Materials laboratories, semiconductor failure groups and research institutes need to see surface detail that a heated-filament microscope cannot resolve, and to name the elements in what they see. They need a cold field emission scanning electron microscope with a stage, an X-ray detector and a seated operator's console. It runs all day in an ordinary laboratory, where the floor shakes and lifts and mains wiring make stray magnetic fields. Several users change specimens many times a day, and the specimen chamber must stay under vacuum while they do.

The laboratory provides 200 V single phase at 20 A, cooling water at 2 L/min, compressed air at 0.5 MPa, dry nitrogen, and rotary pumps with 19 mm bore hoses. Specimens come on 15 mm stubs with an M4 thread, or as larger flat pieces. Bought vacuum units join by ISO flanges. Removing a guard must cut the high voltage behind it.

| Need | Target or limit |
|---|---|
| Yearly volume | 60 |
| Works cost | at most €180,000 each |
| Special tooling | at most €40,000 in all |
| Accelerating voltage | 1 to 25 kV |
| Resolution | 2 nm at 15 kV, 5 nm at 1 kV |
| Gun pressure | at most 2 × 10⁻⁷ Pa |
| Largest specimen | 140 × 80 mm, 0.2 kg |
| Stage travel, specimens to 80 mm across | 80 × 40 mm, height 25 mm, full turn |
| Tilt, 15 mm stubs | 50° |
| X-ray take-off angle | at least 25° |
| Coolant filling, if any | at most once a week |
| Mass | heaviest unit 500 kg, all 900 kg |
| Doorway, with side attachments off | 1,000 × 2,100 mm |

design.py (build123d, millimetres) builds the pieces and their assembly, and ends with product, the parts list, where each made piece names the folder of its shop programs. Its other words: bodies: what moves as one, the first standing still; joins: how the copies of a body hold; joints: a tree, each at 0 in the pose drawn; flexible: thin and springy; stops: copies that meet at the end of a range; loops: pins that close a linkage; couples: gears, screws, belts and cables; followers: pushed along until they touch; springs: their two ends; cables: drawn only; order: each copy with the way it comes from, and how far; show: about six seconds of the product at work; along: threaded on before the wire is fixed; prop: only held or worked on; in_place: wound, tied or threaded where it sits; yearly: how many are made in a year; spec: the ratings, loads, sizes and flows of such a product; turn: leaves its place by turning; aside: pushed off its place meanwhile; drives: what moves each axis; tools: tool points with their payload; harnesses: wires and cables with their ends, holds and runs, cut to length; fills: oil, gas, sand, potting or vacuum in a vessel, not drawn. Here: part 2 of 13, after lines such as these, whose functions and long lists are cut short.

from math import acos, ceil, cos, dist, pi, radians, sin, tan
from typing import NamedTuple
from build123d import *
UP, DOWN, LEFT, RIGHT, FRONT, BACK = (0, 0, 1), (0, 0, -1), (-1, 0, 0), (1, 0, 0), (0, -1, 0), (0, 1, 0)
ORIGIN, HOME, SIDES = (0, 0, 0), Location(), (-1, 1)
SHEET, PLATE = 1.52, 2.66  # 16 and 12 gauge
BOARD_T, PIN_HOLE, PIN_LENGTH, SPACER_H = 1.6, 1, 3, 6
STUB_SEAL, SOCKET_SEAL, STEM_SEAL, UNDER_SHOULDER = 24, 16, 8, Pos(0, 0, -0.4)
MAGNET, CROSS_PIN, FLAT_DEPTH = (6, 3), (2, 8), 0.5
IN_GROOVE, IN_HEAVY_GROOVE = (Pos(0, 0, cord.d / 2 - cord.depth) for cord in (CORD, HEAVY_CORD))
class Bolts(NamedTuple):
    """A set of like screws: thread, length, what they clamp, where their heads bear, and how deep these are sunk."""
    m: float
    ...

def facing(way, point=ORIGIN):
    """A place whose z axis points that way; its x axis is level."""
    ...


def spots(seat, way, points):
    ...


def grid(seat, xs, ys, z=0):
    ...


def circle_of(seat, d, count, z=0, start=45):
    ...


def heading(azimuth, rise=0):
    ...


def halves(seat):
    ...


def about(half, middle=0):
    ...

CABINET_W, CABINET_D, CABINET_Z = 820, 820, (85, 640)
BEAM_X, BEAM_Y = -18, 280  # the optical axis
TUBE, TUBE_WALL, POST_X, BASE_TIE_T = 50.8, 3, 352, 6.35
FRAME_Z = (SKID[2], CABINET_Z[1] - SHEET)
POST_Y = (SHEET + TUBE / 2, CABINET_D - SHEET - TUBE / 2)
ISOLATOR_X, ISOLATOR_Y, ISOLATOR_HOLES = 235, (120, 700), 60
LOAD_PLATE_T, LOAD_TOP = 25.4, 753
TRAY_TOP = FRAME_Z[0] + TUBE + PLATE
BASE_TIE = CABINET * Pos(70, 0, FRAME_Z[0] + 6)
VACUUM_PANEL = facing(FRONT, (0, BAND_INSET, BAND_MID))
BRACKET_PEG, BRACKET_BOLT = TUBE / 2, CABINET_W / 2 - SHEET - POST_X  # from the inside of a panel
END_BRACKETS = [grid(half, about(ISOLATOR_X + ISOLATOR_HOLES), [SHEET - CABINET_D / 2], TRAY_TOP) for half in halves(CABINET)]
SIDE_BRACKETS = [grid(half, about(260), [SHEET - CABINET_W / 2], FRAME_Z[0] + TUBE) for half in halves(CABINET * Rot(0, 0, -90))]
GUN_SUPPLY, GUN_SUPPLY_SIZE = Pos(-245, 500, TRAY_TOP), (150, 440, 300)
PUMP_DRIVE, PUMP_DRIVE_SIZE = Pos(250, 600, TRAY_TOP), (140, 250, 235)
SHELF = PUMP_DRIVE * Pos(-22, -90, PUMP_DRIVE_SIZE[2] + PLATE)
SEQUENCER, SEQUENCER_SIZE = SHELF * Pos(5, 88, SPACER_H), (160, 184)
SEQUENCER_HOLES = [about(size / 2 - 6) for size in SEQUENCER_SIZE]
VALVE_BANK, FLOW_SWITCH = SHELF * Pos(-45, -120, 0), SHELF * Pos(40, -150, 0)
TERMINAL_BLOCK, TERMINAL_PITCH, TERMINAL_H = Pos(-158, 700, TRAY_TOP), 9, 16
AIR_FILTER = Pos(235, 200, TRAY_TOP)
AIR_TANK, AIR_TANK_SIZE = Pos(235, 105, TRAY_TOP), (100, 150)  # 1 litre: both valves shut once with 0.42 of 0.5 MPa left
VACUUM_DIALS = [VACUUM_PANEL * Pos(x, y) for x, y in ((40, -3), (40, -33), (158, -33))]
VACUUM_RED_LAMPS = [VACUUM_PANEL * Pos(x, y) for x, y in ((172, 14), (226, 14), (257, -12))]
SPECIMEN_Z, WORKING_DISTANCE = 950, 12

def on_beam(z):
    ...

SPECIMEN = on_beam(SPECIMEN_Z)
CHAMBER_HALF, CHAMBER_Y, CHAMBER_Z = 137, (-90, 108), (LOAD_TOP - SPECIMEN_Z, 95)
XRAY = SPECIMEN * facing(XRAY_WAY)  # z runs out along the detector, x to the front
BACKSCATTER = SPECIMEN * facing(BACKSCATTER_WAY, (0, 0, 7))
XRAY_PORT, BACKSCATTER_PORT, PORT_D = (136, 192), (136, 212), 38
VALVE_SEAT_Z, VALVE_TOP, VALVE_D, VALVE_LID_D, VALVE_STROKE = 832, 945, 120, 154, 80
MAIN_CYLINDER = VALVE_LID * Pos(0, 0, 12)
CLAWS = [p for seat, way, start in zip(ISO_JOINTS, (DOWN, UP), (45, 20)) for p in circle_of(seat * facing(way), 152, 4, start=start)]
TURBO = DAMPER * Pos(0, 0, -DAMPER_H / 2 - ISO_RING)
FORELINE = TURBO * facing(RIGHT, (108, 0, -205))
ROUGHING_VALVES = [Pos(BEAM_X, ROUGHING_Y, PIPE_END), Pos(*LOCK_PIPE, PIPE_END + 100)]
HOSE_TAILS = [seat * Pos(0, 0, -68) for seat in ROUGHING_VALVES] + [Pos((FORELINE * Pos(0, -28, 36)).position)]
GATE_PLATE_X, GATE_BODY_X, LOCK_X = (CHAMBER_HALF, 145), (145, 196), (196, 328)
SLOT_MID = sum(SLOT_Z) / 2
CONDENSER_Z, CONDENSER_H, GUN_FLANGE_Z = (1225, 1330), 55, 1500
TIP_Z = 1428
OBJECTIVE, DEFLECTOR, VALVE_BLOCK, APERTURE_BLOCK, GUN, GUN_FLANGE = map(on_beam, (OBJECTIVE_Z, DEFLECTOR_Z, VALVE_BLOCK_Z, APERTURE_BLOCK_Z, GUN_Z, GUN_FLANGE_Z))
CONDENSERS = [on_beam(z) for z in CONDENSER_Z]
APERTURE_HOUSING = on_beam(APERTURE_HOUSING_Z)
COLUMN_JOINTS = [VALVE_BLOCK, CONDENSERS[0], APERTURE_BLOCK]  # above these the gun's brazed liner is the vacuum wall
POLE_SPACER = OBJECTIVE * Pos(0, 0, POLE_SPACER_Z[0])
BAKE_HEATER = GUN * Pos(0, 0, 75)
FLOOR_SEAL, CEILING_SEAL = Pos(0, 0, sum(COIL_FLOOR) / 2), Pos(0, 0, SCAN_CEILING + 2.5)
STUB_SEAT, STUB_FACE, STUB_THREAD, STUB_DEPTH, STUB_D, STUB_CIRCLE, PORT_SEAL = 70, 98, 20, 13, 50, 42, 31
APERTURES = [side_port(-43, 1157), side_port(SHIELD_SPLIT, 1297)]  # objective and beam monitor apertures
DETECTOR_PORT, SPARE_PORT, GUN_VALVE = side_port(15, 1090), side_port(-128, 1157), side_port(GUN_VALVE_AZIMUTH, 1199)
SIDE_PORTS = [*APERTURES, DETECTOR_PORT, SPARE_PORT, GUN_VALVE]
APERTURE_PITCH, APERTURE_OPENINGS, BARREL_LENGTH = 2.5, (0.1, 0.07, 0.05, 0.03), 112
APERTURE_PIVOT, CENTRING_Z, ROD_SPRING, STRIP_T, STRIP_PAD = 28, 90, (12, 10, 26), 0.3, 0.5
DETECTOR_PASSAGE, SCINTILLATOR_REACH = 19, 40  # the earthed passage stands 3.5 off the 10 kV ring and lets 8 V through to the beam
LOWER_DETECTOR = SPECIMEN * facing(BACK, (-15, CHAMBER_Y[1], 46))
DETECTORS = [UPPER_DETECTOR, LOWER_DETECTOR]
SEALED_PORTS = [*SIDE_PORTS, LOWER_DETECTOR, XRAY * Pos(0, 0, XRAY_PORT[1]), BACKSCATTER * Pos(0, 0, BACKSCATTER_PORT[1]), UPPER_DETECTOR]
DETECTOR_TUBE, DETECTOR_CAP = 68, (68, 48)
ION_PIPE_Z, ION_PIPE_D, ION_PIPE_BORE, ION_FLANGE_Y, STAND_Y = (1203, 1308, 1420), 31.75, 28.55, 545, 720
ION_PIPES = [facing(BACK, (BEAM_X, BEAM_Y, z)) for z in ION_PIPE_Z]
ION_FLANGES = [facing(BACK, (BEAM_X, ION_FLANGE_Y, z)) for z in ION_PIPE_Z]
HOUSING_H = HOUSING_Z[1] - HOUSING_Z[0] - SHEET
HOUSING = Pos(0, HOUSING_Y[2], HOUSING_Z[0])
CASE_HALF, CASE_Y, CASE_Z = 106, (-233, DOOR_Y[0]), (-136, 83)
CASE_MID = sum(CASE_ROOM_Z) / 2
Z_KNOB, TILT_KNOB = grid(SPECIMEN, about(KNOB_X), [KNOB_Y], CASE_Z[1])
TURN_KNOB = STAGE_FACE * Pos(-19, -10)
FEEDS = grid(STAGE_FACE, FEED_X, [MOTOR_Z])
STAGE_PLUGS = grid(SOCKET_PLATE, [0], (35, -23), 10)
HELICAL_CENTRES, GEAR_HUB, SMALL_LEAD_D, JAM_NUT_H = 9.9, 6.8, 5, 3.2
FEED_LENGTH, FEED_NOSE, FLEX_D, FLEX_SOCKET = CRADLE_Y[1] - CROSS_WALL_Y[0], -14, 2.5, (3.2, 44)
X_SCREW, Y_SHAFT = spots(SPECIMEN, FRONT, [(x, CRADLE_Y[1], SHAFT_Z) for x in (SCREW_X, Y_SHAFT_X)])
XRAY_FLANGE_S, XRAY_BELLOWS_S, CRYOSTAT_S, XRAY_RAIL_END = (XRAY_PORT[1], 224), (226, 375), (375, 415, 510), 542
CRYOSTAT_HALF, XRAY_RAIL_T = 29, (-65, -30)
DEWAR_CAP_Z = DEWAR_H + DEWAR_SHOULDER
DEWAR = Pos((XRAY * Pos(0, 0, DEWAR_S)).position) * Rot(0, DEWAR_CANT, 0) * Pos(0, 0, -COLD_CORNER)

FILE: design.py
FLASK_D, FLASK_Z, FLASK_SEAMS, FILL_D = 180, (30, 350), (55, 325), 38.1  # 7.5 litres
END_T = 3.04
COLLAR, BLANKET_T = (41.275, 38.275, 20), 8
NECK_COLLARS = [DEWAR * Pos(0, 0, z) for z in (FLASK_Z[1] - 9, DEWAR_CAP_Z - 15)]
XRAY_FLANGE, CRYOSTAT, XRAY_RAIL = (XRAY * Pos(0, 0, s) for s in (XRAY_FLANGE_S[0], CRYOSTAT_S[0], XRAY_FLANGE_S[1]))
XRAY_RAIL_LENGTH = XRAY_RAIL_END - XRAY_FLANGE_S[1]
PREAMPLIFIER, SEAL_OFF, SEAL_OFF_STUB = XRAY * Pos(0, 0, CRYOSTAT_S[2]), CRYOSTAT * facing(LEFT, (-36, 0, 108)), (12.7, 5)
XRAY_CHANNEL, XRAY_SCREW_Y, XRAY_GEAR_S, XRAY_BLOCK_S, XRAY_NUT_S = (7, -62.5), -56.6, 38, 60, (64, 80)
XRAY_SCREW = XRAY_RAIL * Pos(0, XRAY_SCREW_Y)
XRAY_WHEEL = XRAY_SCREW * facing(RIGHT, (30, HELICAL_CENTRES, XRAY_GEAR_S))
XRAY_DRIVER = XRAY_WHEEL * Pos(0, 0, -30)
XRAY_BLOCK_SCREWS = Bolts(3, 16, 10, spots(XRAY_RAIL, LEFT, [(-XRAY_CHANNEL[0] - 10, -48, s) for s in (48.5, 56.5)]), 13)
DRIVER_PINS = spots(XRAY_DRIVER, RIGHT, [(-CROSS_PIN[1] / 2, 0, z) for z in about(XRAY_CHANNEL[0] - 1.1)])  # they keep the handwheel in the rail
CUFF_SCREW = XRAY_RAIL * facing(LEFT, (-22, 0, -4))
XRAY_LOCK, LOCK_PITCH, LOCK_TURNS, LOCK_THREADS = XRAY_RAIL * facing(LEFT, (-19.3, -38, 60)), 10, 4, 16  # a thumb screw pins the shoe at its set distances
XRAY_FLANGE_BOLTS = Bolts(5, 16, 8, circle_of(XRAY_FLANGE, 52, 4, 8), 24)
XRAY_RAIL_BOLTS = Bolts(6, 45, 25, spots(XRAY_FLANGE, DOWN, [(x, -51, 7) for x in about(21)]), 7)
XRAY_END_SCREWS = Bolts(4, 16, 6, grid(XRAY_RAIL, about(22), [-52], XRAY_RAIL_LENGTH + 6))
XRAY_NUT_SCREWS = Bolts(3, 10, 6, spots(XRAY_RAIL, BACK, [(0, XRAY_RAIL_T[1] - 4.97, s) for s in about(4, sum(XRAY_NUT_S) / 2)]), 6)
SHOE_BOLTS = Bolts(5, 16, 5, spots(XRAY, FRONT, [(0, -CRYOSTAT_HALF - 5, s) for s in (395, 495)]), 8)

# Backscatter detector: distances along its axis from the beam
BACKSCATTER_BODY, BACKSCATTER_D, BACKSCATTER_IN, BACKSCATTER_RODS = (336, 484), 76, 104, 21
BACKSCATTER_FLANGE = BACKSCATTER * Pos(0, 0, BACKSCATTER_PORT[1])
BACKSCATTER_HEAD = BACKSCATTER * Pos(0, 0, BACKSCATTER_BODY[0])
BACKSCATTER_LENGTH = BACKSCATTER_BODY[1] - BACKSCATTER_BODY[0]
BACKSCATTER_TUBE, CAN_THREAD, CAN_THREAD_Z = (19, 14.05), BACKSCATTER_D - 4, (11, 19)
BACKSCATTER_STOPS = grid(BACKSCATTER_HEAD, [0], about(BACKSCATTER_RODS), 14)
BACKSCATTER_LOCK = BACKSCATTER_HEAD * facing(BACK, (0, BACKSCATTER_RODS + 3, 6))
BACKSCATTER_PLUG = BACKSCATTER_HEAD * facing(FRONT, (0, -BACKSCATTER_D / 2, BACKSCATTER_LENGTH - 27))
BACKSCATTER_SCREWS = Bolts(4, 16, 10, circle_of(BACKSCATTER_FLANGE, 43, 4, 10), 10)

# Display console: x from its middle
CONSOLE = Pos(1147, 0, 0)
CONSOLE_HALF, CONSOLE_Y, CONSOLE_Z = 515, (270, 800), (78, 1130)
CONSOLE_MID = sum(CONSOLE_Y) / 2
DESK_X, DESK_Y, DESK_Z = (-517, 533), (-112, 345), (725, 750)
KNEE_SEAM, PEDESTAL_X = 560, (285, 513)
PEDESTAL_FRONT = [(-80, DESK_Z[0]), (-80, 510), (62, CONSOLE_Z[0]), (CONSOLE_Y[0] - 1.5, CONSOLE_Z[0])]
FASCIA_Y, FASCIA_CREASE, FASCIA_LEAN, BEZEL_LEAN, CAST_WALL = (348, 412), 846, 6, 10, 4
SCREEN, SCREEN_DEPTH, FILTER_T, BAY_SIZE, CAMERA_BLANK_T = (568, 205), 22, 3, (301, 213), 0.3
BEZEL = CONSOLE * facing(heading(-90, BEZEL_LEAN), (-177, 334.5, 979))
BAY = CONSOLE * facing(heading(-90, FASCIA_LEAN), (333.5, FASCIA_Y[0], FASCIA_CREASE)) * Pos(0, 133, -3)
MODULE_W, BLANK_W = 33, 67
MODULES = grid(BAY, [(k + 0.5) * MODULE_W - 150 for k in range(3)], [0])
BLANKS = grid(BAY, [150 - (k + 0.5) * BLANK_W for k in range(3)], [0])
MODULE_DIALS = grid(MODULES[0], [0], (54, 0, -54)) + grid(MODULES[2], [0], (-34, -66))
MODULE_BUTTON = MODULES[1] * Pos(0, -29)
SCREEN_DIALS = spots(BEZEL, FRONT, [(x, -153, -19) for x in (201, 237)])
MODULE_POTS = [seat * Pos(0, 0, CAST_WALL - SHEET) for seat in MODULE_DIALS]
POTENTIOMETERS = MODULE_POTS + SCREEN_DIALS
CAMERA_FRAME = CONSOLE * facing(FRONT, (sum(PEDESTAL_X) / 2, PEDESTAL_FRONT[0][0], 621))
KNEE_PANEL = CONSOLE * facing(FRONT, ((PEDESTAL_X[0] - CONSOLE_HALF) / 2, CONSOLE_Y[0], 0))
KNEE_W = PEDESTAL_X[0] + CONSOLE_HALF
CONSOLE_SIDES = grid(CONSOLE, about(CONSOLE_HALF - SHEET / 2), [0])
CONSOLE_REAR = CONSOLE * facing(BACK, (0, CONSOLE_Y[1], 0))
CONSOLE_LID = CONSOLE * Pos(0, (FASCIA_Y[1] + CONSOLE_Y[1]) / 2, CONSOLE_Z[1])

# Its frame and what it holds
BAR, DECK_T = 38.1, 3.04
BAR_X, BAR_Y = CONSOLE_HALF - SHEET - BAR / 2, about((CONSOLE_Y[1] - CONSOLE_Y[0] - BAR) / 2 - SHEET, CONSOLE_MID)
PLINTH_Z, LONG_BAR = 62, 2 * BAR_X - BAR
BAR_Z = (PLINTH_Z + BAR / 2, DESK_Z[0] - BAR / 2)
CONSOLE_POSTS = [CONSOLE * Pos(x, y, sum(BAR_Z) / 2) * Rot(0, 0, 90 - 90 * side) for side, x in zip(SIDES, about(BAR_X)) for y in BAR_Y]
BASE_RAILS, TOP_RAILS = (spots(CONSOLE, RIGHT, [(0, y, z) for y in BAR_Y]) for z in BAR_Z)
LONG_RAILS = [*TOP_RAILS, CONSOLE * facing(RIGHT, (0, BAR_Y[0], KNEE_SEAM)), *BASE_RAILS]
END_RAILS = spots(CONSOLE, FRONT, [(x, CONSOLE_MID, z) for z in BAR_Z for x in about(BAR_X)])
ARM_LENGTH = 300
DESK_ARM = CONSOLE * facing(FRONT, (-440, CONSOLE_Y[0] + SHEET - ARM_LENGTH / 2, BAR_Z[1]))
CONSOLE_FLOOR, CONSOLE_DECK = (CONSOLE * Pos(0, CONSOLE_MID, z + BAR / 2 + DECK_T) for z in BAR_Z)
DISPLAY_STAND = CONSOLE_DECK * Pos(-177, 20, 110)
DISPLAYS = grid(DISPLAY_STAND, about(146), [0])
RECORDING_TUBE = CONSOLE * facing(FRONT, (sum(PEDESTAL_X) / 2, CONSOLE_Y[0] + SHEET - DECK_T, 630))
CONSOLE_TRANSFORMER, TRANSFORMER_SIZE = CONSOLE_FLOOR * Pos(-330, 60, 0), (240, 200, 230)
DC_SUPPLIES, DC_SUPPLY_SIZE = grid(CONSOLE_FLOOR, (-70, 130), [60]), (170, 300, 160)
LENS_SINK, SINK_SIZE, WATER_WAY = CONSOLE_FLOOR * Pos(350, 60, 0), (80, 70, 19.05), 7
SINK_NIPPLES = [LENS_SINK * facing(way, (way[0] * SINK_SIZE[0] / 2, 0, SINK_SIZE[2] / 2)) for way in (LEFT, RIGHT)]
TRANSISTORS = grid(LENS_SINK, (-21, 0, 21), [10], SINK_SIZE[2])
SINK_BOLTS = Bolts(5, 16, 10, grid(LENS_SINK, about(32), about(27), 10), SINK_SIZE[2] - 10)
TRANSISTOR_SCREWS = Bolts(3, 10, 5, [seat * Pos(0, 0, 5) for seat in TRANSISTORS])
BOARD_PLATE = CONSOLE * facing(BACK, (-60, BAR_Y[0] + BAR / 2 + SHEET, 520))
CONSOLE_BOARDS, CONSOLE_BOARD_SIZE = grid(BOARD_PLATE, range(-255, 256, 170), [0], SPACER_H), (156, 232)
CONSOLE_FANS = grid(CONSOLE_REAR, about(250), [560], -SHEET)
FOOT_NUT_H, WHEEL_R = 8.4, 20
FOOT_H = PLINTH_Z - FOOT_NUT_H
CASTORS, LEVELLING_FEET = grid(CONSOLE, about(460), BAR_Y, FOOT_H), grid(CONSOLE, (-213, 390), BAR_Y, FOOT_H)
KNEE_BRACKETS = grid(CONSOLE_FLOOR, (-340, 110), [CONSOLE_Y[0] + SHEET - CONSOLE_MID])
DECK_BOLTS = Bolts(6, 12, DECK_T, grid(CONSOLE_FLOOR, about(400), about(BAR_Y[1] - CONSOLE_MID)) + grid(CONSOLE_DECK, about(BAR_X), about(80))
                   + [seat * Pos(0, BRACKET_PEG) for seat in KNEE_BRACKETS])
PEDESTAL_BOLTS = Bolts(6, 12, TUBE_WALL, spots(CONSOLE, BACK, [(x, BAR_Y[0] - BAR / 2 + TUBE_WALL, z) for x in (330, 430) for z in (BAR_Z[0] + 8, KNEE_SEAM + 8)]), BAR - TUBE_WALL)
DESK_SCREWS = Bolts(4.2, 50, BAR, spots(CONSOLE, DOWN, [(x, y, DESK_Z[0] - BAR) for x, y in ((-440, 10), (-380, BAR_Y[0]), (0, BAR_Y[0]), (380, BAR_Y[0]))]), kind="TAPPING")
KNEE_SCREWS = Bolts(4, 8, 2 * SHEET, grid(KNEE_PANEL, (-352, 0, 352), [KNEE_SEAM + 10], SHEET), kind="ISO7045")
CONSOLE_SIDE_SCREWS = Bolts(4, 8, SHEET, [CONSOLE * facing((side, 0, 0), (side * CONSOLE_HALF, y, z)) for side in SIDES for y in BAR_Y for z in about(250, sum(BAR_Z) / 2)], kind="ISO7045")
HOOD_SCREWS = Bolts(4.2, 9.5, SHEET, [CONSOLE * facing((side, 0, 0), (side * CONSOLE_HALF, y, z)) for side in SIDES for y, z in ((423, 800), (423, 1070), (480, 1117), (760, 1117))], kind="TAPPING")
CONSOLE_REAR_SCREWS = Bolts(4, 8, SHEET, grid(CONSOLE_REAR, about(300), [z + 8 for z in BAR_Z]), kind="ISO7045")
LID_SCREWS = Bolts(4.2, 9.5, SHEET, grid(CONSOLE_REAR, about(300), [CONSOLE_Z[1] - 13]), kind="TAPPING")
CONSOLE_UNIT_BOLTS = Bolts(5, 16, 3, grid(CONSOLE_TRANSFORMER, about(90), about(TRANSFORMER_SIZE[1] / 2 + 10), 3) + [p for seat in DC_SUPPLIES for p in grid(seat, about(50), about(DC_SUPPLY_SIZE[1] / 2 + 10), 3)])
STAND_SCREWS = Bolts(5, 16, PLATE, grid(DISPLAY_STAND, about(250), about(135), PLATE - 110))
DISPLAY_SCREWS = Bolts(5, 16, 3, [p for seat in DISPLAYS for p in grid(seat, about(120), [105], 3)])
RECORDING_SCREWS = Bolts(4, 8, 3, grid(RECORDING_TUBE, about(70), [0], 3), kind="ISO7045")
BOARD_PLATE_SCREWS = Bolts(4, 8, SHEET, grid(BOARD_PLATE, about(170), (KNEE_SEAM - 520, BAR_Z[1] - 520)), kind="ISO7045")
BOARD_SCREWS = Bolts(3, 10, SPACER_H + BOARD_T, [p for seat in CONSOLE_BOARDS for p in grid(seat, *[about(size / 2 - 6) for size in CONSOLE_BOARD_SIZE], BOARD_T)])
FAN_SCREWS = Bolts(4.2, 9.5, SHEET, [p for seat in CONSOLE_FANS for p in grid(seat, about(52.5), about(52.5), SHEET)], kind="TAPPING")
MODULE_SCREWS = Bolts(2.9, 9.5, SHEET, [p for seats, xs in ((MODULES, [0]), (BLANKS, about(17))) for seat in seats for p in grid(seat, xs, about(101))], kind="TAPPING")
CAMERA_SCREWS = Bolts(4.2, 9.5, PLATE + CAMERA_BLANK_T, grid(CAMERA_FRAME, about(97), about(85), PLATE + CAMERA_BLANK_T), kind="TAPPING")

# Operator panel: from the middle of its sloping top
PANEL_HALF, PANEL_DEPTH, PANEL_RISE, PANEL_SLOPE, PANEL_WALL, KEY = 385, 232, 29, 6, 3, 19
OPERATOR_BASE = CONSOLE * Pos(-128, 209, DESK_Z[1])
OPERATOR_PANEL = OPERATOR_BASE * Pos(0, 0, PANEL_RISE) * Rot(PANEL_SLOPE, 0, 0)
KEYBOARD, KEYPAD, STATUS_DISPLAY = (OPERATOR_PANEL * Pos(x, y) for x, y in ((135, -37), (336, -37), (-23, 86)))
KEYBOARD_SIZE, KEYPAD_SIZE, STATUS_SIZE, FUNCTION_KEY = (16 * KEY, 7 * KEY - 4), (4 * KEY + 2, 7 * KEY - 4), (520, 32), (12, 9)
FUNCTION_KEYS = (grid(OPERATOR_PANEL, (-347, -322, -297, 256, 281), [88]) + grid(OPERATOR_PANEL, [*range(-320, -251, 17), *range(-220, -134, 17)], [43])
                 + grid(OPERATOR_PANEL, (-99, -80, -61), [30]) + grid(OPERATOR_PANEL, (-342, -317), (-66, -38, -10)) + grid(OPERATOR_PANEL, [-233], [-40]))
PANEL_DIALS = [OPERATOR_PANEL * Pos(x, y) for x, y in ((-271, -56), (-345, 16), (-284, -4), (-234, -4), (-183, -60), (-142, -60), (-97, -60), (-57, -60))]
KEYBOARD_GREY = [(2.8, -7.5, [1] * 15), (1.3, -7.9, [1.4]), (1.3, 5.5, [1, 1.4]), (0.3, -7.9, [1.9]), (0.3, 6, [1.9]), (-0.7, -7.9, [2.1]), (-0.7, 5.2, [1, 1.7]),
                 (-1.7, -7.9, [2.6]), (-1.7, 4.7, [1.6, 1.6]), (-2.7, -6, [1.4, 1.3]), (-2.7, 3, [1.1, 1.1, 1.1])]
KEYBOARD_LIGHT = [(1.3, -6.5, [1] * 12), (0.3, -6, [1] * 12), (-0.7, -5.8, [1] * 11), (-1.7, -5.3, [1] * 10), (-2.7, -3.3, [6.3])]
KEYPAD_ROWS = [(row, -2, [1] * 4) for row in (2.8, 1.3, 0.3, -0.7, -1.7, -2.7)]
OPERATOR_SCREWS = Bolts(2.9, 9.5, SHEET, spots(OPERATOR_BASE, DOWN, [(x, y, 3) for x in (-376, -30, 376) for y in about(108)]), kind="TAPPING")

# Ion pump and bake supply
SUPPLY = Pos(-1400, 622, 22)
SUPPLY_HALF, SUPPLY_LENGTH, SUPPLY_H, SUPPLY_EAVES = 245, 645, 348, 25
SUPPLY_INNER, SUPPLY_END = SUPPLY_HALF - SHEET, SUPPLY_LENGTH / 2 - SUPPLY_EAVES
SUPPLY_FRONT, SUPPLY_REAR = (SUPPLY * facing(way, (0, way[1] * SUPPLY_END, 0)) for way in (FRONT, BACK))
SUPPLY_CORNERS = [SUPPLY * Pos(x * SUPPLY_INNER, y * (SUPPLY_END - SHEET), PLATE) * Rot(0, 0, turn) for x, y, turn in ((-1, -1, 0), (1, -1, 90), (1, 1, 180), (-1, 1, 270))]
SUPPLY_FEET = grid(SUPPLY, about(185), about(272))
HOOD_HOOK_Y, HOOD_HOOK_REACH, HOOD_SHIFT = (-268, -238), 18, 68  # the hood is pushed back, and its hooks go under the chassis
BREAKER, MAIN_BREAKER, TIMER = (36, 36), (46, 46), (58, 76)
BREAKERS, MAIN_SWITCH = grid(SUPPLY_FRONT, range(-177, -56, 40), [245]), SUPPLY_FRONT * Pos(-116, 126)
TIMERS = grid(SUPPLY_FRONT, (34, 106, 178), [122])
FUSE_HOLDERS = [SUPPLY_FRONT * Pos(x, z) for x, z in ((-186, 146), (-186, 107), (-48, 122))]
TOGGLES = grid(SUPPLY_FRONT, (68, 103, 138), [254]) + grid(SUPPLY_FRONT, (34, 106), [201])
SUPPLY_LAMPS = grid(SUPPLY_FRONT, (68, 103, 138), [285]) + grid(SUPPLY_FRONT, (34, 142), [180])
ION_SUPPLIES, ION_SUPPLY_SIZE = grid(SUPPLY, (-145, 0, 145), [-45], PLATE), (130, 240, 220)
BAKE_TRANSFORMER, BAKE_TRANSFORMER_SIZE = SUPPLY * Pos(0, 195, PLATE), (200, 140, 180)
MAINS_BLOCK, OUTLET_BLOCK = (seat * Rot(0, 0, 90) for seat in grid(SUPPLY, about(180), [150], PLATE))
BLOCK_SCREWS = Bolts(4, 8, 4, [p for seat in (MAINS_BLOCK, OUTLET_BLOCK) for p in grid(seat, [0], about(30), 4)], kind="ISO7045")
SUPPLY_PANEL_SCREWS = Bolts(4, 8, SHEET, [p for seat in (SUPPLY_FRONT, SUPPLY_REAR) for p in grid(seat, about(230), (47, 147, 222, 322))], kind="ISO7045")
SUPPLY_HOOD_SCREWS = Bolts(4, 8, SHEET, [SUPPLY * facing((side, 0, 0), (side * SUPPLY_HALF, 260, 18)) for side in SIDES], kind="ISO7045")
SUPPLY_UNIT_BOLTS = Bolts(5, 16, 3, [p for seat in ION_SUPPLIES for p in grid(seat, [30], about(ION_SUPPLY_SIZE[1] / 2 + 10), 3)] + grid(BAKE_TRANSFORMER, about(80), about(BAKE_TRANSFORMER_SIZE[1] / 2 + 10), 3))

# Computers and accessories: each from the middle of its lower front edge
ANALYSER, ANALYSER_SIZE = Pos(1862, -12, 0), (297, 790, 638)
COMPUTER, COMPUTER_SIZE = Pos(2113, 0, 0), (175, 430, 365)
MONITOR, MONITOR_SIZE, MONITOR_LIFT = Pos(1496, 520, CONSOLE_Z[1]), (558, 358), 60
MONITOR_FACE = MONITOR * facing(FRONT, (34, 80, MONITOR_LIFT + MONITOR_SIZE[1] / 2))
MOTOR_CONTROLLER, MOTOR_CONTROLLER_SIZE = Pos(838, 520, CONSOLE_Z[1]), (317, 250, 96)
DETECTOR_AMPLIFIER, DETECTOR_AMPLIFIER_SIZE = Pos(1105, 520, CONSOLE_Z[1]), (206, 200, 122)
MANUAL = MOTOR_CONTROLLER * Pos(4, 5, MOTOR_CONTROLLER_SIZE[2])
STAGE_KEYPAD = Pos(774, -90, DESK_Z[1]) * Rot(0, 0, 14)
STAGE_JOYSTICK = Pos(1552, 63, DESK_Z[1])
STICKS = [STAGE_KEYPAD * Pos(-36, 45, 29), STAGE_JOYSTICK * Pos(12, 56, 35)]
SCAN_INTERFACE, SCAN_INTERFACE_SIZE = ANALYSER * Pos(27, 275, ANALYSER_SIZE[2]), (137, 350, 50)
COMPUTER_KEYBOARD = SCAN_INTERFACE * Pos(20, 242, SCAN_INTERFACE_SIZE[2]) * Rot(0, 0, 90)
MOUSE = ANALYSER * Pos(-14, 66, ANALYSER_SIZE[2]) * Rot(0, 0, -35)

# Circuit boards and their connectors
VACUUM_BOARD_DEPTH, KEY_DEPTH, DIAL_DEPTH = 22, 9, 15
VACUUM_BOARD, OPERATOR_BOARD = (seat * Pos(0, 0, -depth) * Rot(180, 0, 0) for seat, depth in ((VACUUM_PANEL, VACUUM_BOARD_DEPTH), (OPERATOR_PANEL, KEY_DEPTH)))
BOARD_SEATS = {"Sequencer board": SEQUENCER, "Vacuum board": VACUUM_BOARD, "Operator board": OPERATOR_BOARD,
               **dict(zip(("Lens board", "Scan board", "Image board", "Processor board"), CONSOLE_BOARDS))}


def pin_row(count, y=0, pitch=2.54):
    return [Pos((k - (count - 1) / 2) * pitch, y) for k in range(count)]


TWO_PINS, DIAL_PINS, BUTTON_PINS, KEY_BLOCK_PINS, STATUS_PINS = pin_row(2), pin_row(3, pitch=5), pin_row(4), pin_row(4, 57), pin_row(5)


class Header(NamedTuple):
    """A JST connector on a board: the middle of its body, and the nets from pin 1 onward."""
    board: str
    ref: str
    family: str
    at: tuple
    nets: list
    turn: int = 0

    def pin(self, net):
        return f"{self.ref}.{self.nets.index(net) + 1}"

    @property
    def place(self):
        return BOARD_SEATS[self.board] * Pos(*self.at, BOARD_T + {"XH": 10, "VH": 16.5}[self.family])


BUS, DIALS, TUBE_DRIVE = ["BUS_A", "BUS_B", "GND"], [f"DIAL_{k}" for k in range(1, 6)], ["HSYNC", "VSYNC", "GND"]
LENSES, DEFLECTIONS = ["OBJ", "CON1", "CON2"], ["SCAN_X", "SCAN_Y", "STIG_X", "STIG_Y", "ALIGN_X", "ALIGN_Y"]
SCAN_TAPS = [f"{coil}_TAP" for coil in DEFLECTIONS[:2]]
AIR_VALVES = ["LOCK_VALVE", "ROUGH_VALVE", "GUN_VALVE", "MAIN_VALVE", "FORE_VALVE"]
LENS_LINK, TRIM_LINK, RASTER_LINK = ["SCK", "MOSI", "OBJ_CS", "CON_CS", "GND"], ["SCK", "MOSI", "STIG_CS", "ALIGN_CS", "GND"], ["RASTER_SCK", "RASTER_DATA", "RASTER_CS", "GND"]
HEADERS = [
    SEQUENCER_INLET := Header("Sequencer board", "J1", "XH", (52, 83), ["+24V", "TURBO_START", "TURBO_SPEED", "GND"]),
    SEQUENCER_BUS := Header("Sequencer board", "J2", "XH", (71, 64), BUS, 90),
    GUN_HEADER := Header("Sequencer board", "J3", "XH", (-52, 83), ["HV_ENABLE", *BUS]),
    VALVE_HEADER := Header("Sequencer board", "J4", "XH", (-50, -83), ["+24V", *AIR_VALVES]),
    FLOW_HEADER := Header("Sequencer board", "J5", "XH", (35, -83), ["+24V", "FLOW"]),
    AIR_HEADER := Header("Sequencer board", "J6", "XH", (56, -83), ["+24V", "AIR"]),
    *(PIRANI_HEADERS := [Header("Sequencer board", f"J{7 + k}", "XH", (-71, y), ["+24V", f"PIRANI_{k + 1}", "GND"], 90) for k, y in enumerate((-50, -66, 50))]),
    COLUMN_HEADER := Header("Sequencer board", "J10", "XH", (-10, -83), ["+24V", "PENNING", "GND", "+24V", "MAIN_OPEN", "MAIN_SHUT", "HV_PERMIT", "HV_ENABLE"]),
    CHAMBER_HEADER := Header("Sequencer board", "J11", "XH", (71, -36), ["+24V", "GATE_SHUT", "+24V", "LOCK_SHUT", "+24V", "VENT_VALVE", "LOCK_VENT"], 90),
    STRIP_HEADER := Header("Sequencer board", "J12", "XH", (71, -64), ["+24V", *BUS], 90),
    VACUUM_INLET := Header("Vacuum board", "J1", "XH", (140, 30), ["+24V", *BUS]),
    OPERATOR_INLET := Header("Operator board", "J1", "XH", (318, -86), ["+5V", *BUS], 90),
    PROCESSOR_INLET := Header("Processor board", "J1", "VH", (-54, -105), ["+5V", "GND"]),
    PROCESSOR_BUS := Header("Processor board", "J2", "XH", (56, -106), BUS),
    CURRENT_HEADER := Header("Processor board", "J3", "XH", (38, -106), ["SPECIMEN", "GND"]),
    HOME_HEADER := Header("Processor board", "J4", "XH", (20, -106), ["TOUCH", "HOME", "GND"]),
    OPERATOR_HEADER := Header("Processor board", "J5", "XH", (52, 106), ["+5V", *BUS]),
    MODULE_HEADER := Header("Processor board", "J6", "XH", (22, 106), ["+5V", *DIALS, "AUTO", "AUTO_LAMP", "GND"]),
    LENS_OUTLET := Header("Processor board", "J7", "XH", (-30, 106), LENS_LINK),
    TRIM_OUTLET := Header("Processor board", "J8", "XH", (-52, 106), TRIM_LINK),
    IMAGE_INLET := Header("Image board", "J1", "VH", (-54, -105), ["+15V", "GND"]),
    IMAGE_OUTLET := Header("Processor board", "J9", "XH", (-69, 84), BUS, 90),
    IMAGE_BUS := Header("Image board", "J2", "XH", (69, 84), BUS, 90),
    *(DETECTOR_HEADERS := [Header("Image board", f"J{3 + k}", "XH", (54 - 20 * k, -106), ["+15V", "GAIN", net, "GND"]) for k, net in enumerate(("UPPER_SE", "LOWER_SE"))]),
    MONITOR_HEADER := Header("Image board", "J5", "XH", (15, -106), ["+15V", "MONITOR", "GND"]),
    BACKSCATTER_HEADER := Header("Image board", "J6", "XH", (-20, -106), ["BSE", "GND"]),
    *(TUBE_HEADERS := [Header("Image board", f"J{7 + k}", "XH", (x, 106), [f"VIDEO_{k + 1}", *TUBE_DRIVE]) for k, x in enumerate((54, 34, -54))]),
    SCREEN_HEADER := Header("Image board", "J10", "XH", (-34, 106), ["+5V", "BRIGHTNESS", "CONTRAST", "GND"]),
    RASTER_OUTLET := Header("Image board", "J11", "XH", (-69, 84), RASTER_LINK, 90),
    SCAN_INLET := Header("Scan board", "J1", "VH", (-54, -105), ["+24V", "GND"]),
    TRIM_INLET := Header("Scan board", "J2", "XH", (52, 106), TRIM_LINK),
    RASTER_INLET := Header("Scan board", "J3", "XH", (69, 84), RASTER_LINK, 90),
    *(COIL_HEADERS := [Header("Scan board", ref, "XH", (x, -106), [f"{coil}{end}" for coil in coils for end in "AB"] + taps)
                       for ref, x, coils, taps in (("J4", 45, DEFLECTIONS[:4], SCAN_TAPS), ("J5", 18, DEFLECTIONS[4:], []))]),
    EXTERNAL_HEADER := Header("Scan board", "J6", "XH", (-20, -106), ["EXTERNAL_X", "EXTERNAL_Y", "GND"]),
    LENS_INLET := Header("Lens board", "J1", "VH", (12, -105), ["+24V", "GND"]),
    LENS_SET := Header("Lens board", "J2", "XH", (52, 106), LENS_LINK),
    LENS_HEADER := Header("Lens board", "J3", "VH", (48, -105), [net for lens in LENSES for net in ("+24V", lens)]),
    SINK_HEADER := Header("Lens board", "J4", "VH", (-40, -105), [f"{lens}{leg}" for lens in LENSES for leg in ("_GATE", "", "_SENSE")]),
]

# Sockets, terminal strips and hose ports of the bought units
SOCKET_H, TUBE_HOLE, VALVE_STATIONS, OPERATOR_CABLE_Y = 6, 10, range(-48, 49, 24), 86
D_SUB, INLET, USB = (34, 16), (30, 22), (18, 10)
HV_WELLS = {"10 kV": (35, 8, 10, 16), "30 kV": (110, 16, 24, 36)}  # depth of the insulating cone, its two diameters, and the thread of the earthed shell
ION_PLUG_L, GUN_PLUG_L = 28, 56


class Port(NamedTuple):
    """Where wires or a hose end: z of the place is their way out, and x the row of the pins."""
    on: str
    by: str
    place: Location
    count: int = 0
    pitch: float = 0
    size: object = None
    words: dict = {}


def socket(on, by, size, seat, way, point):
    return Port(on, by, seat * facing(way, point) * Pos(0, 0, SOCKET_H), size=size)


def terminals(on, count, seat, way, point):
    return socket(on, "ferrule", (count * TERMINAL_PITCH + 4, 12), seat, way, point)._replace(count=count, pitch=TERMINAL_PITCH)

def rear_sockets(on, seat, size, *kinds):
    return [socket(on, by, across, seat, BACK, (x, size[1], z))._replace(words={"keyed": "by its label"}) for by, across, x, z in kinds]


SOCKETS = [
    *(ION_TERMINALS := [terminals(f"Ion pump supply-{k}", 4, seat, UP, (0, -95, ION_SUPPLY_SIZE[2])) for k, seat in enumerate(ION_SUPPLIES, 1)]),
    *(ION_OUTLETS := [socket(f"Ion pump supply-{k}", "10 kV", 22, seat, BACK, (0, ION_SUPPLY_SIZE[1] / 2, 195)) for k, seat in enumerate(ION_SUPPLIES, 1)]),
    *(ION_INLETS := [socket(f"Ion pump-{k}", "10 kV", 22, seat, RIGHT, (114, 0, 110)) for k, seat in enumerate(ION_FLANGES, 1)]),
    *(ION_SIGNALS := [terminals(f"Ion pump supply-{k}", 4, seat, UP, (0, 80, ION_SUPPLY_SIZE[2])) for k, seat in enumerate(ION_SUPPLIES, 1)]),  # enable loop and set-point contact
    BAKE_TERMINALS := terminals("Bake transformer-1", 4, BAKE_TRANSFORMER, LEFT, (-BAKE_TRANSFORMER_SIZE[0] / 2, 0, 140)),
    GUN_TERMINALS := terminals("Gun supply-1", 5, GUN_SUPPLY, BACK, (20, GUN_SUPPLY_SIZE[1] / 2, 170)),
    GUN_LOOP := terminals("Gun supply-1", 3, GUN_SUPPLY, BACK, (20, GUN_SUPPLY_SIZE[1] / 2, 120)),
    GUN_CONTROL := socket("Gun supply-1", "D-sub 9", D_SUB, GUN_SUPPLY, UP, (20, 190, GUN_SUPPLY_SIZE[2])),
    GUN_OUTLET := socket("Gun supply-1", "30 kV", 42, GUN_SUPPLY, RIGHT, (GUN_SUPPLY_SIZE[0] / 2, 198, 260)),
    DRIVE_TERMINALS := terminals("Turbo pump drive-1", 3, PUMP_DRIVE, BACK, (-30, PUMP_DRIVE_SIZE[1] / 2, 85)),
    DRIVE_CONTROL := socket("Turbo pump drive-1", "Mini-Fit 2x2", (13, 13), PUMP_DRIVE, BACK, (35, PUMP_DRIVE_SIZE[1] / 2, 190)),
    DRIVE_OUTLET := socket("Turbo pump drive-1", "M17 8", 24, PUMP_DRIVE, LEFT, (-PUMP_DRIVE_SIZE[0] / 2, 90, 110)),
    TURBO_SOCKET := socket("Turbo pump-1", "M17 8", 24, TURBO, BACK, (0, 87, -205)),
    *(TURBO_WATER := [socket("Turbo pump-1", "fitting", 16, TURBO * Rot(0, 0, turn), RIGHT, (87, 0, -205)) for turn in (115, -50)]),
    FLOW_INLET := socket("Water flow switch-1", "fitting", 16, FLOW_SWITCH, FRONT, (0, -20, 30)),
    *(REGULATOR_PORTS := [socket("Air filter regulator-1", "fitting", 12, AIR_FILTER, way, (23 * way[0], 0, 130)) for way in (LEFT, RIGHT)]),
    *(TANK_PORTS := [socket("Air reservoir-1", "fitting", 12, AIR_TANK, way, point) for way, point in ((RIGHT, (AIR_TANK_SIZE[0] / 2, 0, 130)), (UP, (0, 0, AIR_TANK_SIZE[1])))]),
    BANK_INLET := socket("Solenoid valve bank-1", "fitting", 12, VALVE_BANK, FRONT, (12, -60, 18)),
    BANK_SOCKET := socket("Solenoid valve bank-1", "JST XH 6", (20, 8), VALVE_BANK, RIGHT, (16, 48, 55)),
    *(BANK_PORTS := [socket("Solenoid valve bank-1", "fitting", 10, VALVE_BANK, UP, (0, y, 76)) for y in VALVE_STATIONS]),
    *(RETURN_PORTS := [socket("Solenoid valve bank-1", "fitting", 10, VALVE_BANK, LEFT, (-20, y, 16)) for y in VALVE_STATIONS[2:4]]),
    *(CYLINDER_PORTS := [socket("Main cylinder-1", "fitting", 10, MAIN_CYLINDER, LEFT, (-30, 0, z)) for z in (22, VALVE_STROKE + 24)]),
    *(GUN_VALVE_PORTS := [socket("Gun valve cylinder-1", "fitting", 8, GUN_VALVE, BACK, (0, 16, z)) for z in (50, 80)]),
    *(ACTUATOR_PORTS := [socket(f"Roughing valve-{k}", "fitting", 10, seat, RIGHT, (18, -55, -35)) for k, seat in enumerate(ROUGHING_VALVES, 1)]
      + [socket("Foreline valve-1", "fitting", 10, FORELINE, LEFT, (-21, 0, 46))]),
    *(PIRANI_HEADS := [socket(f"Roughing valve-{k}", "lead", 16, seat, BACK, (0, 20, -35)) for k, seat in enumerate(ROUGHING_VALVES, 1)]
      + [socket("Foreline valve-1", "lead", 16, FORELINE, RIGHT, (21, 0, 36))]),
    CONSOLE_PRIMARY := terminals("Console transformer-1", 2, CONSOLE_TRANSFORMER, BACK, (0, TRANSFORMER_SIZE[1] / 2, 150)),
    CONSOLE_SECONDARY := terminals("Console transformer-1", 2, CONSOLE_TRANSFORMER, RIGHT, (TRANSFORMER_SIZE[0] / 2, 0, 210)),
    *(DC_INLETS := [terminals(f"{name} supply-1", 2, seat, UP, (-40, 60, DC_SUPPLY_SIZE[2])) for name, seat in zip(("Logic", "Lens"), DC_SUPPLIES)]),
    *(DC_OUTLETS := [terminals(f"{name} supply-1", 4, seat, UP, (0, -120, DC_SUPPLY_SIZE[2])) for name, seat in zip(("Logic", "Lens"), DC_SUPPLIES)]),
    TUBE_OUTLET := terminals("Lens supply-1", 4, DC_SUPPLIES[1], UP, (50, 60, DC_SUPPLY_SIZE[2])),
    *(TUBE_SOCKETS := [socket(f"Viewing tube-{k}", "JST VH 6", (27, 11), seat, UP, (110, 60, 3)) for k, seat in enumerate(DISPLAYS, 1)]),
    *(ANALYSER_SOCKETS := rear_sockets("Analyser tower-1", ANALYSER, ANALYSER_SIZE, ("C13", INLET, 80, 100), ("M23 12", 32, 0, 200), ("D-sub 9", D_SUB, 0, 520))),
    *(COMPUTER_SOCKETS := rear_sockets("Computer tower-1", COMPUTER, COMPUTER_SIZE, ("C13", INLET, 30, 80), ("HDMI", (24, 12), -33, 230), ("USB-A", USB, -13, 300), ("USB-A", USB, 15, 300))),
    *(CONTROLLER_SOCKETS := rear_sockets("Motor controller-1", MOTOR_CONTROLLER, MOTOR_CONTROLLER_SIZE, ("C13", INLET, 120, 45), *[("D-sub 9", D_SUB, x, 45) for x in range(-120, 61, 45)])),
    *(AMPLIFIER_SOCKETS := rear_sockets("Detector amplifier-1", DETECTOR_AMPLIFIER, DETECTOR_AMPLIFIER_SIZE, ("C13", INLET, 60, 50), ("M12 8", 18, -60, 50))),
    *(INTERFACE_SOCKETS := rear_sockets("Scan interface-1", SCAN_INTERFACE, SCAN_INTERFACE_SIZE, *[("D-sub 9", D_SUB, x, 25) for x in about(25)])),
    *(MONITOR_SOCKETS := [socket("Monitor-1", by, size, MONITOR_FACE, DOWN, (x, -95, -44)) for by, size, x in (("C13", INLET, -110), ("HDMI", (24, 12), 30))]),
]


# What holds the harnesses: tie mounts, glands, grommets and earth studs, each on its copy
def mounts(way, along, **points):
    return {name: Plane(point, along, way).location for name, point in points.items()}


def on_hosts(hosts):
    return {name: (host, place) for host, places in hosts.items() for name, place in places.items()}


MOUNT_H, GLAND_D, GLAND_ENDS, GROMMET_D, STUD_D, RING_T = 5, 16, (8, 25), 24, 4, 0.8
CABLE_HOLES = [(-155, 520, 70), (125, 475, 50), (125, 585, 60)]  # in the load plate
UNDER_PLATE, RAIL_TOP, POST_FACE = LOAD_TOP - LOAD_PLATE_T, FRAME_Z[0] + TUBE, POST_Y[1] - TUBE / 2
BOND_SCREW = Bolts(6, 12, RING_T, [facing(DOWN, (-270, 755, UNDER_PLATE - RING_T))])  # earths the column past its isolators
GUN_SUPPLY_SIDE, SHELF_TOP, BOARD_PLATE_Y, DECK_TOP = GUN_SUPPLY.position.X + GUN_SUPPLY_SIZE[0] / 2, SHELF.position.Z, BOARD_PLATE.position.Y, CONSOLE_DECK.position.Z
CONSOLE_POST_X, MODULE_FACE, LOOM_Z = CONSOLE.position.X - BAR_X + BAR / 2, ION_SUPPLIES[0].position.Y - ION_SUPPLY_SIZE[1] / 2, 215
LINKS = ("lens", "scan", "detector", "bus")  # the cables from the cabinet to the console, from the lowest up
NOTCH_Z, ROW_Z = dict(zip(LINKS, range(485, 546, 20))), dict(zip((*LINKS, "stage"), range(295, 376, 20)))
CABINET_TIES = {
    "Cross rail-2": mounts(UP, BACK, **{f"{name}_rail": (x, POST_Y[1], RAIL_TOP) for name, x in (("ion", -100), ("water", -70), ("air", -25))}),
    "Base tie-1": mounts(UP, BACK, air_floor=(70, 400, BASE_TIE.position.Z + BASE_TIE_T)),
    "Frame post-3": mounts(FRONT, RIGHT, **{f"{name}_post": (POST_X - 12, POST_FACE, z) for name, z in NOTCH_Z.items()}),
    "Cross rail-5": mounts(UP, BACK, strip_rail=(140, ISOLATOR_Y[0], FRAME_Z[1])),
    "Load plate-1": mounts(DOWN, RIGHT, lens_plate=(210, 460, UNDER_PLATE), detector_plate=(210, 490, UNDER_PLATE), scan_plate=(40, 520, UNDER_PLATE),
                           column_plate=(-40, 495, UNDER_PLATE), chamber_plate=(40, 470, UNDER_PLATE), air_plate=(-60, 410, UNDER_PLATE)),
    "Gun supply-1": mounts(RIGHT, UP, ion_side=(GUN_SUPPLY_SIDE, 540, 330), heater_side=(GUN_SUPPLY_SIDE, 620, 330), loom_side=(GUN_SUPPLY_SIDE, 690, 200)),
    "Shelf-1": mounts(UP, BACK, air_shelf=(310, 320, SHELF_TOP)),
    "Chamber-1": mounts(BACK, UP, lens_chamber=(30, BEAM_Y + CHAMBER_Y[1], 1010), lens_foot=(102, BEAM_Y + CHAMBER_Y[1], 890)),
    "Stage case-1": mounts(DOWN, BACK, stage_case=(70, 62, SPECIMEN_Z + CASE_Z[0])),
    "Pump stand-1": mounts(FRONT, RIGHT, switch_stand=(-40, STAND_Y, 1100), lock_stand=(20, STAND_Y, 1128)),
    "Frame post-4": mounts(RIGHT, UP, **{f"bond_{k}": (TUBE / 2 - POST_X, POST_Y[1] - 10, z) for k, z in enumerate((270, 500), 1)}),
}
CONSOLE_TIES = {
    "Console post-2": mounts(RIGHT, BACK, **{f"{name}_inlet": (CONSOLE_POST_X, BAR_Y[1], z) for name, z in ROW_Z.items()}),
    "Long rail-3": mounts(BACK, RIGHT, bus_rail=(705, BAR_Y[0] + BAR / 2, KNEE_SEAM)),
    "Board plate-1": mounts(BACK, RIGHT, **{f"{name}_row": (765, BOARD_PLATE_Y, ROW_Z[name]) for name in LINKS[:3]}, detector_end=(900, BOARD_PLATE_Y, ROW_Z["detector"]),
                            scan_end=(1060, BOARD_PLATE_Y, ROW_Z["scan"]), lens_end=(1200, BOARD_PLATE_Y, ROW_Z["lens"]), link_left=(930, BOARD_PLATE_Y, 655), link_right=(1080, BOARD_PLATE_Y, 655),
                            panel_left=(860, BOARD_PLATE_Y, 685), panel_right=(1300, BOARD_PLATE_Y, 685), tube_plate=(1405, BOARD_PLATE_Y, 380)),
    "Console deck-1": {**mounts(DOWN, RIGHT, video_deck=(1150, 450, DECK_TOP - DECK_T), fan_deck=(1100, 700, DECK_TOP - DECK_T), tube_deck=(1300, 660, DECK_TOP - DECK_T)),
                       **mounts(UP, BACK, panel_deck=(1430, 540, DECK_TOP), dial_deck=(1300, 450, DECK_TOP))},
    "Display stand-1": mounts(UP, RIGHT, tube_stand=(1080, 690, DECK_TOP + PLATE)),
}
SUPPLY_TIES = {
    "Ion pump supply-1": {**mounts(FRONT, RIGHT, loom_1=(-1580, MODULE_FACE, LOOM_Z), loom_2=(-1500, MODULE_FACE, LOOM_Z)), **mounts(LEFT, BACK, loom_left=(-1610, 640, 160))},
    "Ion pump supply-2": mounts(FRONT, RIGHT, loom_3=(-1390, MODULE_FACE, LOOM_Z)),
    "Ion pump supply-3": {**mounts(FRONT, RIGHT, loom_4=(-1305, MODULE_FACE, LOOM_Z), loom_5=(-1225, MODULE_FACE, LOOM_Z)), **mounts(RIGHT, BACK, loom_right=(-1190, 640, 160))},
}
TIES = on_hosts({**CABINET_TIES, **CONSOLE_TIES, **SUPPLY_TIES, "Operator case-1": {"operator_case": OPERATOR_PANEL * facing(DOWN, (371, OPERATOR_CABLE_Y, -PANEL_WALL))}})
SUPPLY_GLANDS = {f"{name}_gland": SUPPLY * facing(BACK, (x, SUPPLY_END, z)) for name, x, z in (
    ("mains", -200, 70), ("console", -150, 70), ("feed", 180, 70), ("ion1", -145, 210), ("ion2", 0, 210), ("ion3", 145, 210), ("lock", 72, 210))}
TAB_HALF = 16
GLAND_TABS = spots(HOME, BACK, [(-130, POST_Y[1] - 5, RAIL_TOP + TAB_HALF), (CONSOLE_POST_X + TAB_HALF, BAR_Y[1] - 10, 268)])  # cord anchorages of cabinet and console
GLANDS = on_hosts({"Supply rear-1": SUPPLY_GLANDS, "Gland tab-1": {"cabinet_gland": GLAND_TABS[0]}, "Gland tab-2": {"inlet_gland": GLAND_TABS[1]}})
GROMMETS = on_hosts({"Right side panel-1": {"side": facing(RIGHT, (CABINET_W / 2, 747, 137.5))},
                     "Console rear-1": {name: CONSOLE_REAR * Pos(x, z) for name, x, z in (("video", 125, 430), ("scan", -45, 430), ("flow", -250, 135), ("drain", -450, 135))}})
STUD_SHEETS = {"Supply chassis-1": PLATE, "Floor tray-1": PLATE, "Console floor-1": DECK_T, "Supply front-1": SHEET, "Supply rear-1": SHEET, "Supply hood-1": SHEET}
EARTH_STUDS = on_hosts({"Supply chassis-1": {name: SUPPLY * Pos(x, y, PLATE) for name, x, y in (
                            ("mains", -222, 255), ("console", -125, 255), ("feed", 140, 255), ("for front", -150, -215), ("for rear", 212, 225), ("for hood", -226, 195))},
                        "Supply front-1": {"front": SUPPLY * facing(BACK, (-150, SHEET - SUPPLY_END, 45))}, "Supply rear-1": {"rear": SUPPLY * facing(FRONT, (205, SUPPLY_END - SHEET, 130))},
                        "Supply hood-1": {"hood": SUPPLY * facing(RIGHT, (-SUPPLY_INNER, 245, 300))},
                        "Floor tray-1": dict(zip(("cabinet", "units", "column"), [*grid(HOME, [-220], (750, 765), TRAY_TOP), Pos(-260, 755, TRAY_TOP)])), "Console floor-1": {"floor": CONSOLE_FLOOR * Pos(-330, 205)}})

# Places of further repeated pieces
BOARD_SPACER_PLACES = grid(SEQUENCER, *SEQUENCER_HOLES, -SPACER_H)
TAPPED_CLAW_PLACES = [seat * facing(DOWN) for seat in CLAWS]
COLUMN_SEAL_PLACES = [seat * IN_GROOVE for seat in (*COLUMN_JOINTS, POLE_SPACER * facing(DOWN), DEFLECTOR)]
CONDENSER_COIL_PLACES = [seat * Pos(0, 0, 10) for seat in CONDENSERS]
CONDENSER_CAP_PLACES = [seat * Pos(0, 0, CONDENSER_H - 10) for seat in CONDENSERS]
LINER_SEAL_Z = 4
LINER_SEAL_PLACES = [seats[0] * Pos(0, 0, LINER_SEAL_Z) for seats in (CONDENSERS, CONDENSER_CAP_PLACES)] + [DEFLECTOR * FLOOR_SEAL, APERTURE_HOUSING * CEILING_SEAL, APERTURE_BLOCK * FLOOR_SEAL]
BRANCHED_PUMP_PIPE_PLACES = ION_PIPES[1:]
BAKE_HEATER_PLACES = halves(BAKE_HEATER)
EMITTER_POST_PLACES = grid(on_beam(TIP_Z + 7), about(3), [0])
HEATER_POST_PLACES = grid(on_beam(TIP_Z + 7), [0], about(10.5))
GUN_POSTS = EMITTER_POST_PLACES + HEATER_POST_PLACES
SLOT_SEAL_PLACES = [seat * IN_HEAVY_GROOVE for seat in spots(SPECIMEN, RIGHT, [(x, 0, SLOT_MID) for x in GATE_PLATE_X])]
HOSE_CLIP_PLACES = [tail * Pos(0, 0, -18) for tail in HOSE_TAILS]
FEED_SEAL_PLACES = [seat * Pos(0, 0, -1) for seat in FEEDS]
FEED_COLLAR_PLACES = [seat * Pos(0, 0, 0.05) for seat in FEEDS]
SHAFT_COLLAR_PLACES = [X_SCREW * Pos(0, 0, FEED_LENGTH), Y_SHAFT * Pos(0, 0, FEED_LENGTH + 0.05)]
CASE_SEAL_PLACES = [seat * IN_GROOVE for seat in [SPECIMEN * facing(way, (0, y, CASE_MID)) for way, y in zip((FRONT, BACK), CASE_Y)]]
SLEEVE_SEAL_PLACES = [seat * UNDER_SHOULDER for seat in (Z_KNOB, TILT_KNOB)]
KNOB_SLEEVE_PLACES = [Z_KNOB, TILT_KNOB]
KNOB_SEAL_PLACES = [Z_KNOB * Pos(0, 0, -8), TILT_KNOB * Pos(0, 0, -8), TURN_KNOB * Pos(0, 0, 24)]
STUB_SEAL_PLACES = [port * Pos(0, 0, STUB_SEAT - STUB_FACE) * UNDER_SHOULDER for port in SIDE_PORTS]
SOCKET_SEAL_PLACES = [seat * Pos(0, 0, -10) * UNDER_SHOULDER for seat in STAGE_PLUGS]
CUFF_SEAL, BOSS_SEAL = XRAY_RAIL * Pos(0, 0, -10), TURN_KNOB * UNDER_SHOULDER
PORT_SEAL_PLACES = [seat * IN_GROOVE for seat in SEALED_PORTS]
APERTURE_SEAL_PLACES = [seat * Pos(0, 0, APERTURE_PIVOT) for seat in APERTURES]
APERTURE_STRIP_PLACES = [seat * facing(BACK, (0, lift, -STUB_FACE)) for seat, lift in zip(APERTURES, (0, STRIP_PAD))]
APERTURE_KNOB_PLACES = [seat * Pos(0, 0, BARREL_LENGTH) for seat in APERTURES]
SCINTILLATOR_PLACES = [DETECTOR_PORT * Pos(0, 0, SCINTILLATOR_REACH - STUB_FACE), LOWER_DETECTOR * Pos(0, 0, -20)]
DETECTOR_HEAD_PLACES = [seat * Pos(0, 0, DETECTOR_TUBE) for seat in DETECTORS]
ION_PUMP_GASKET_PLACES = [seat * Pos(0, 0, -0.65) for seat in ION_FLANGES]
HOUSING_LID_PLACES = [HOUSING * Pos(0, 0, HOUSING_H + SHEET / 2) * Rot(0, turn, 0) for turn in (180, 0)]
BACKSCATTER_GUIDE_PLACES = grid(BACKSCATTER_FLANGE, [0], about(BACKSCATTER_RODS))
FOOT_NUT_PLACES = CASTORS + LEVELLING_FEET
CONSOLE_SPACER_PLACES = [p * Pos(0, 0, -BOARD_SCREWS.grip) for p in BOARD_SCREWS.places]
PEDESTAL_SIDE_PLACES = grid(CONSOLE, (PEDESTAL_X[0] + SHEET / 2, PEDESTAL_X[1] - SHEET / 2), [0])
PANEL_KNOB_PLACES = PANEL_DIALS[1:]
BRACKETS_OF = dict(zip(("Front panel-1", "Rear panel-1", "Left side panel-1", "Right side panel-1", "Knee panel-1"), (*END_BRACKETS, *SIDE_BRACKETS, KNEE_BRACKETS)))
PANEL_BRACKETS = [place for places in BRACKETS_OF.values() for place in places]
PANEL_NUTS = VACUUM_DIALS + SCREEN_DIALS + MODULE_DIALS + PANEL_DIALS + TOGGLES
BOARD_SPACERS = BOARD_SPACER_PLACES + CONSOLE_SPACER_PLACES
RED_LAMPS = VACUUM_RED_LAMPS + SUPPLY_LAMPS
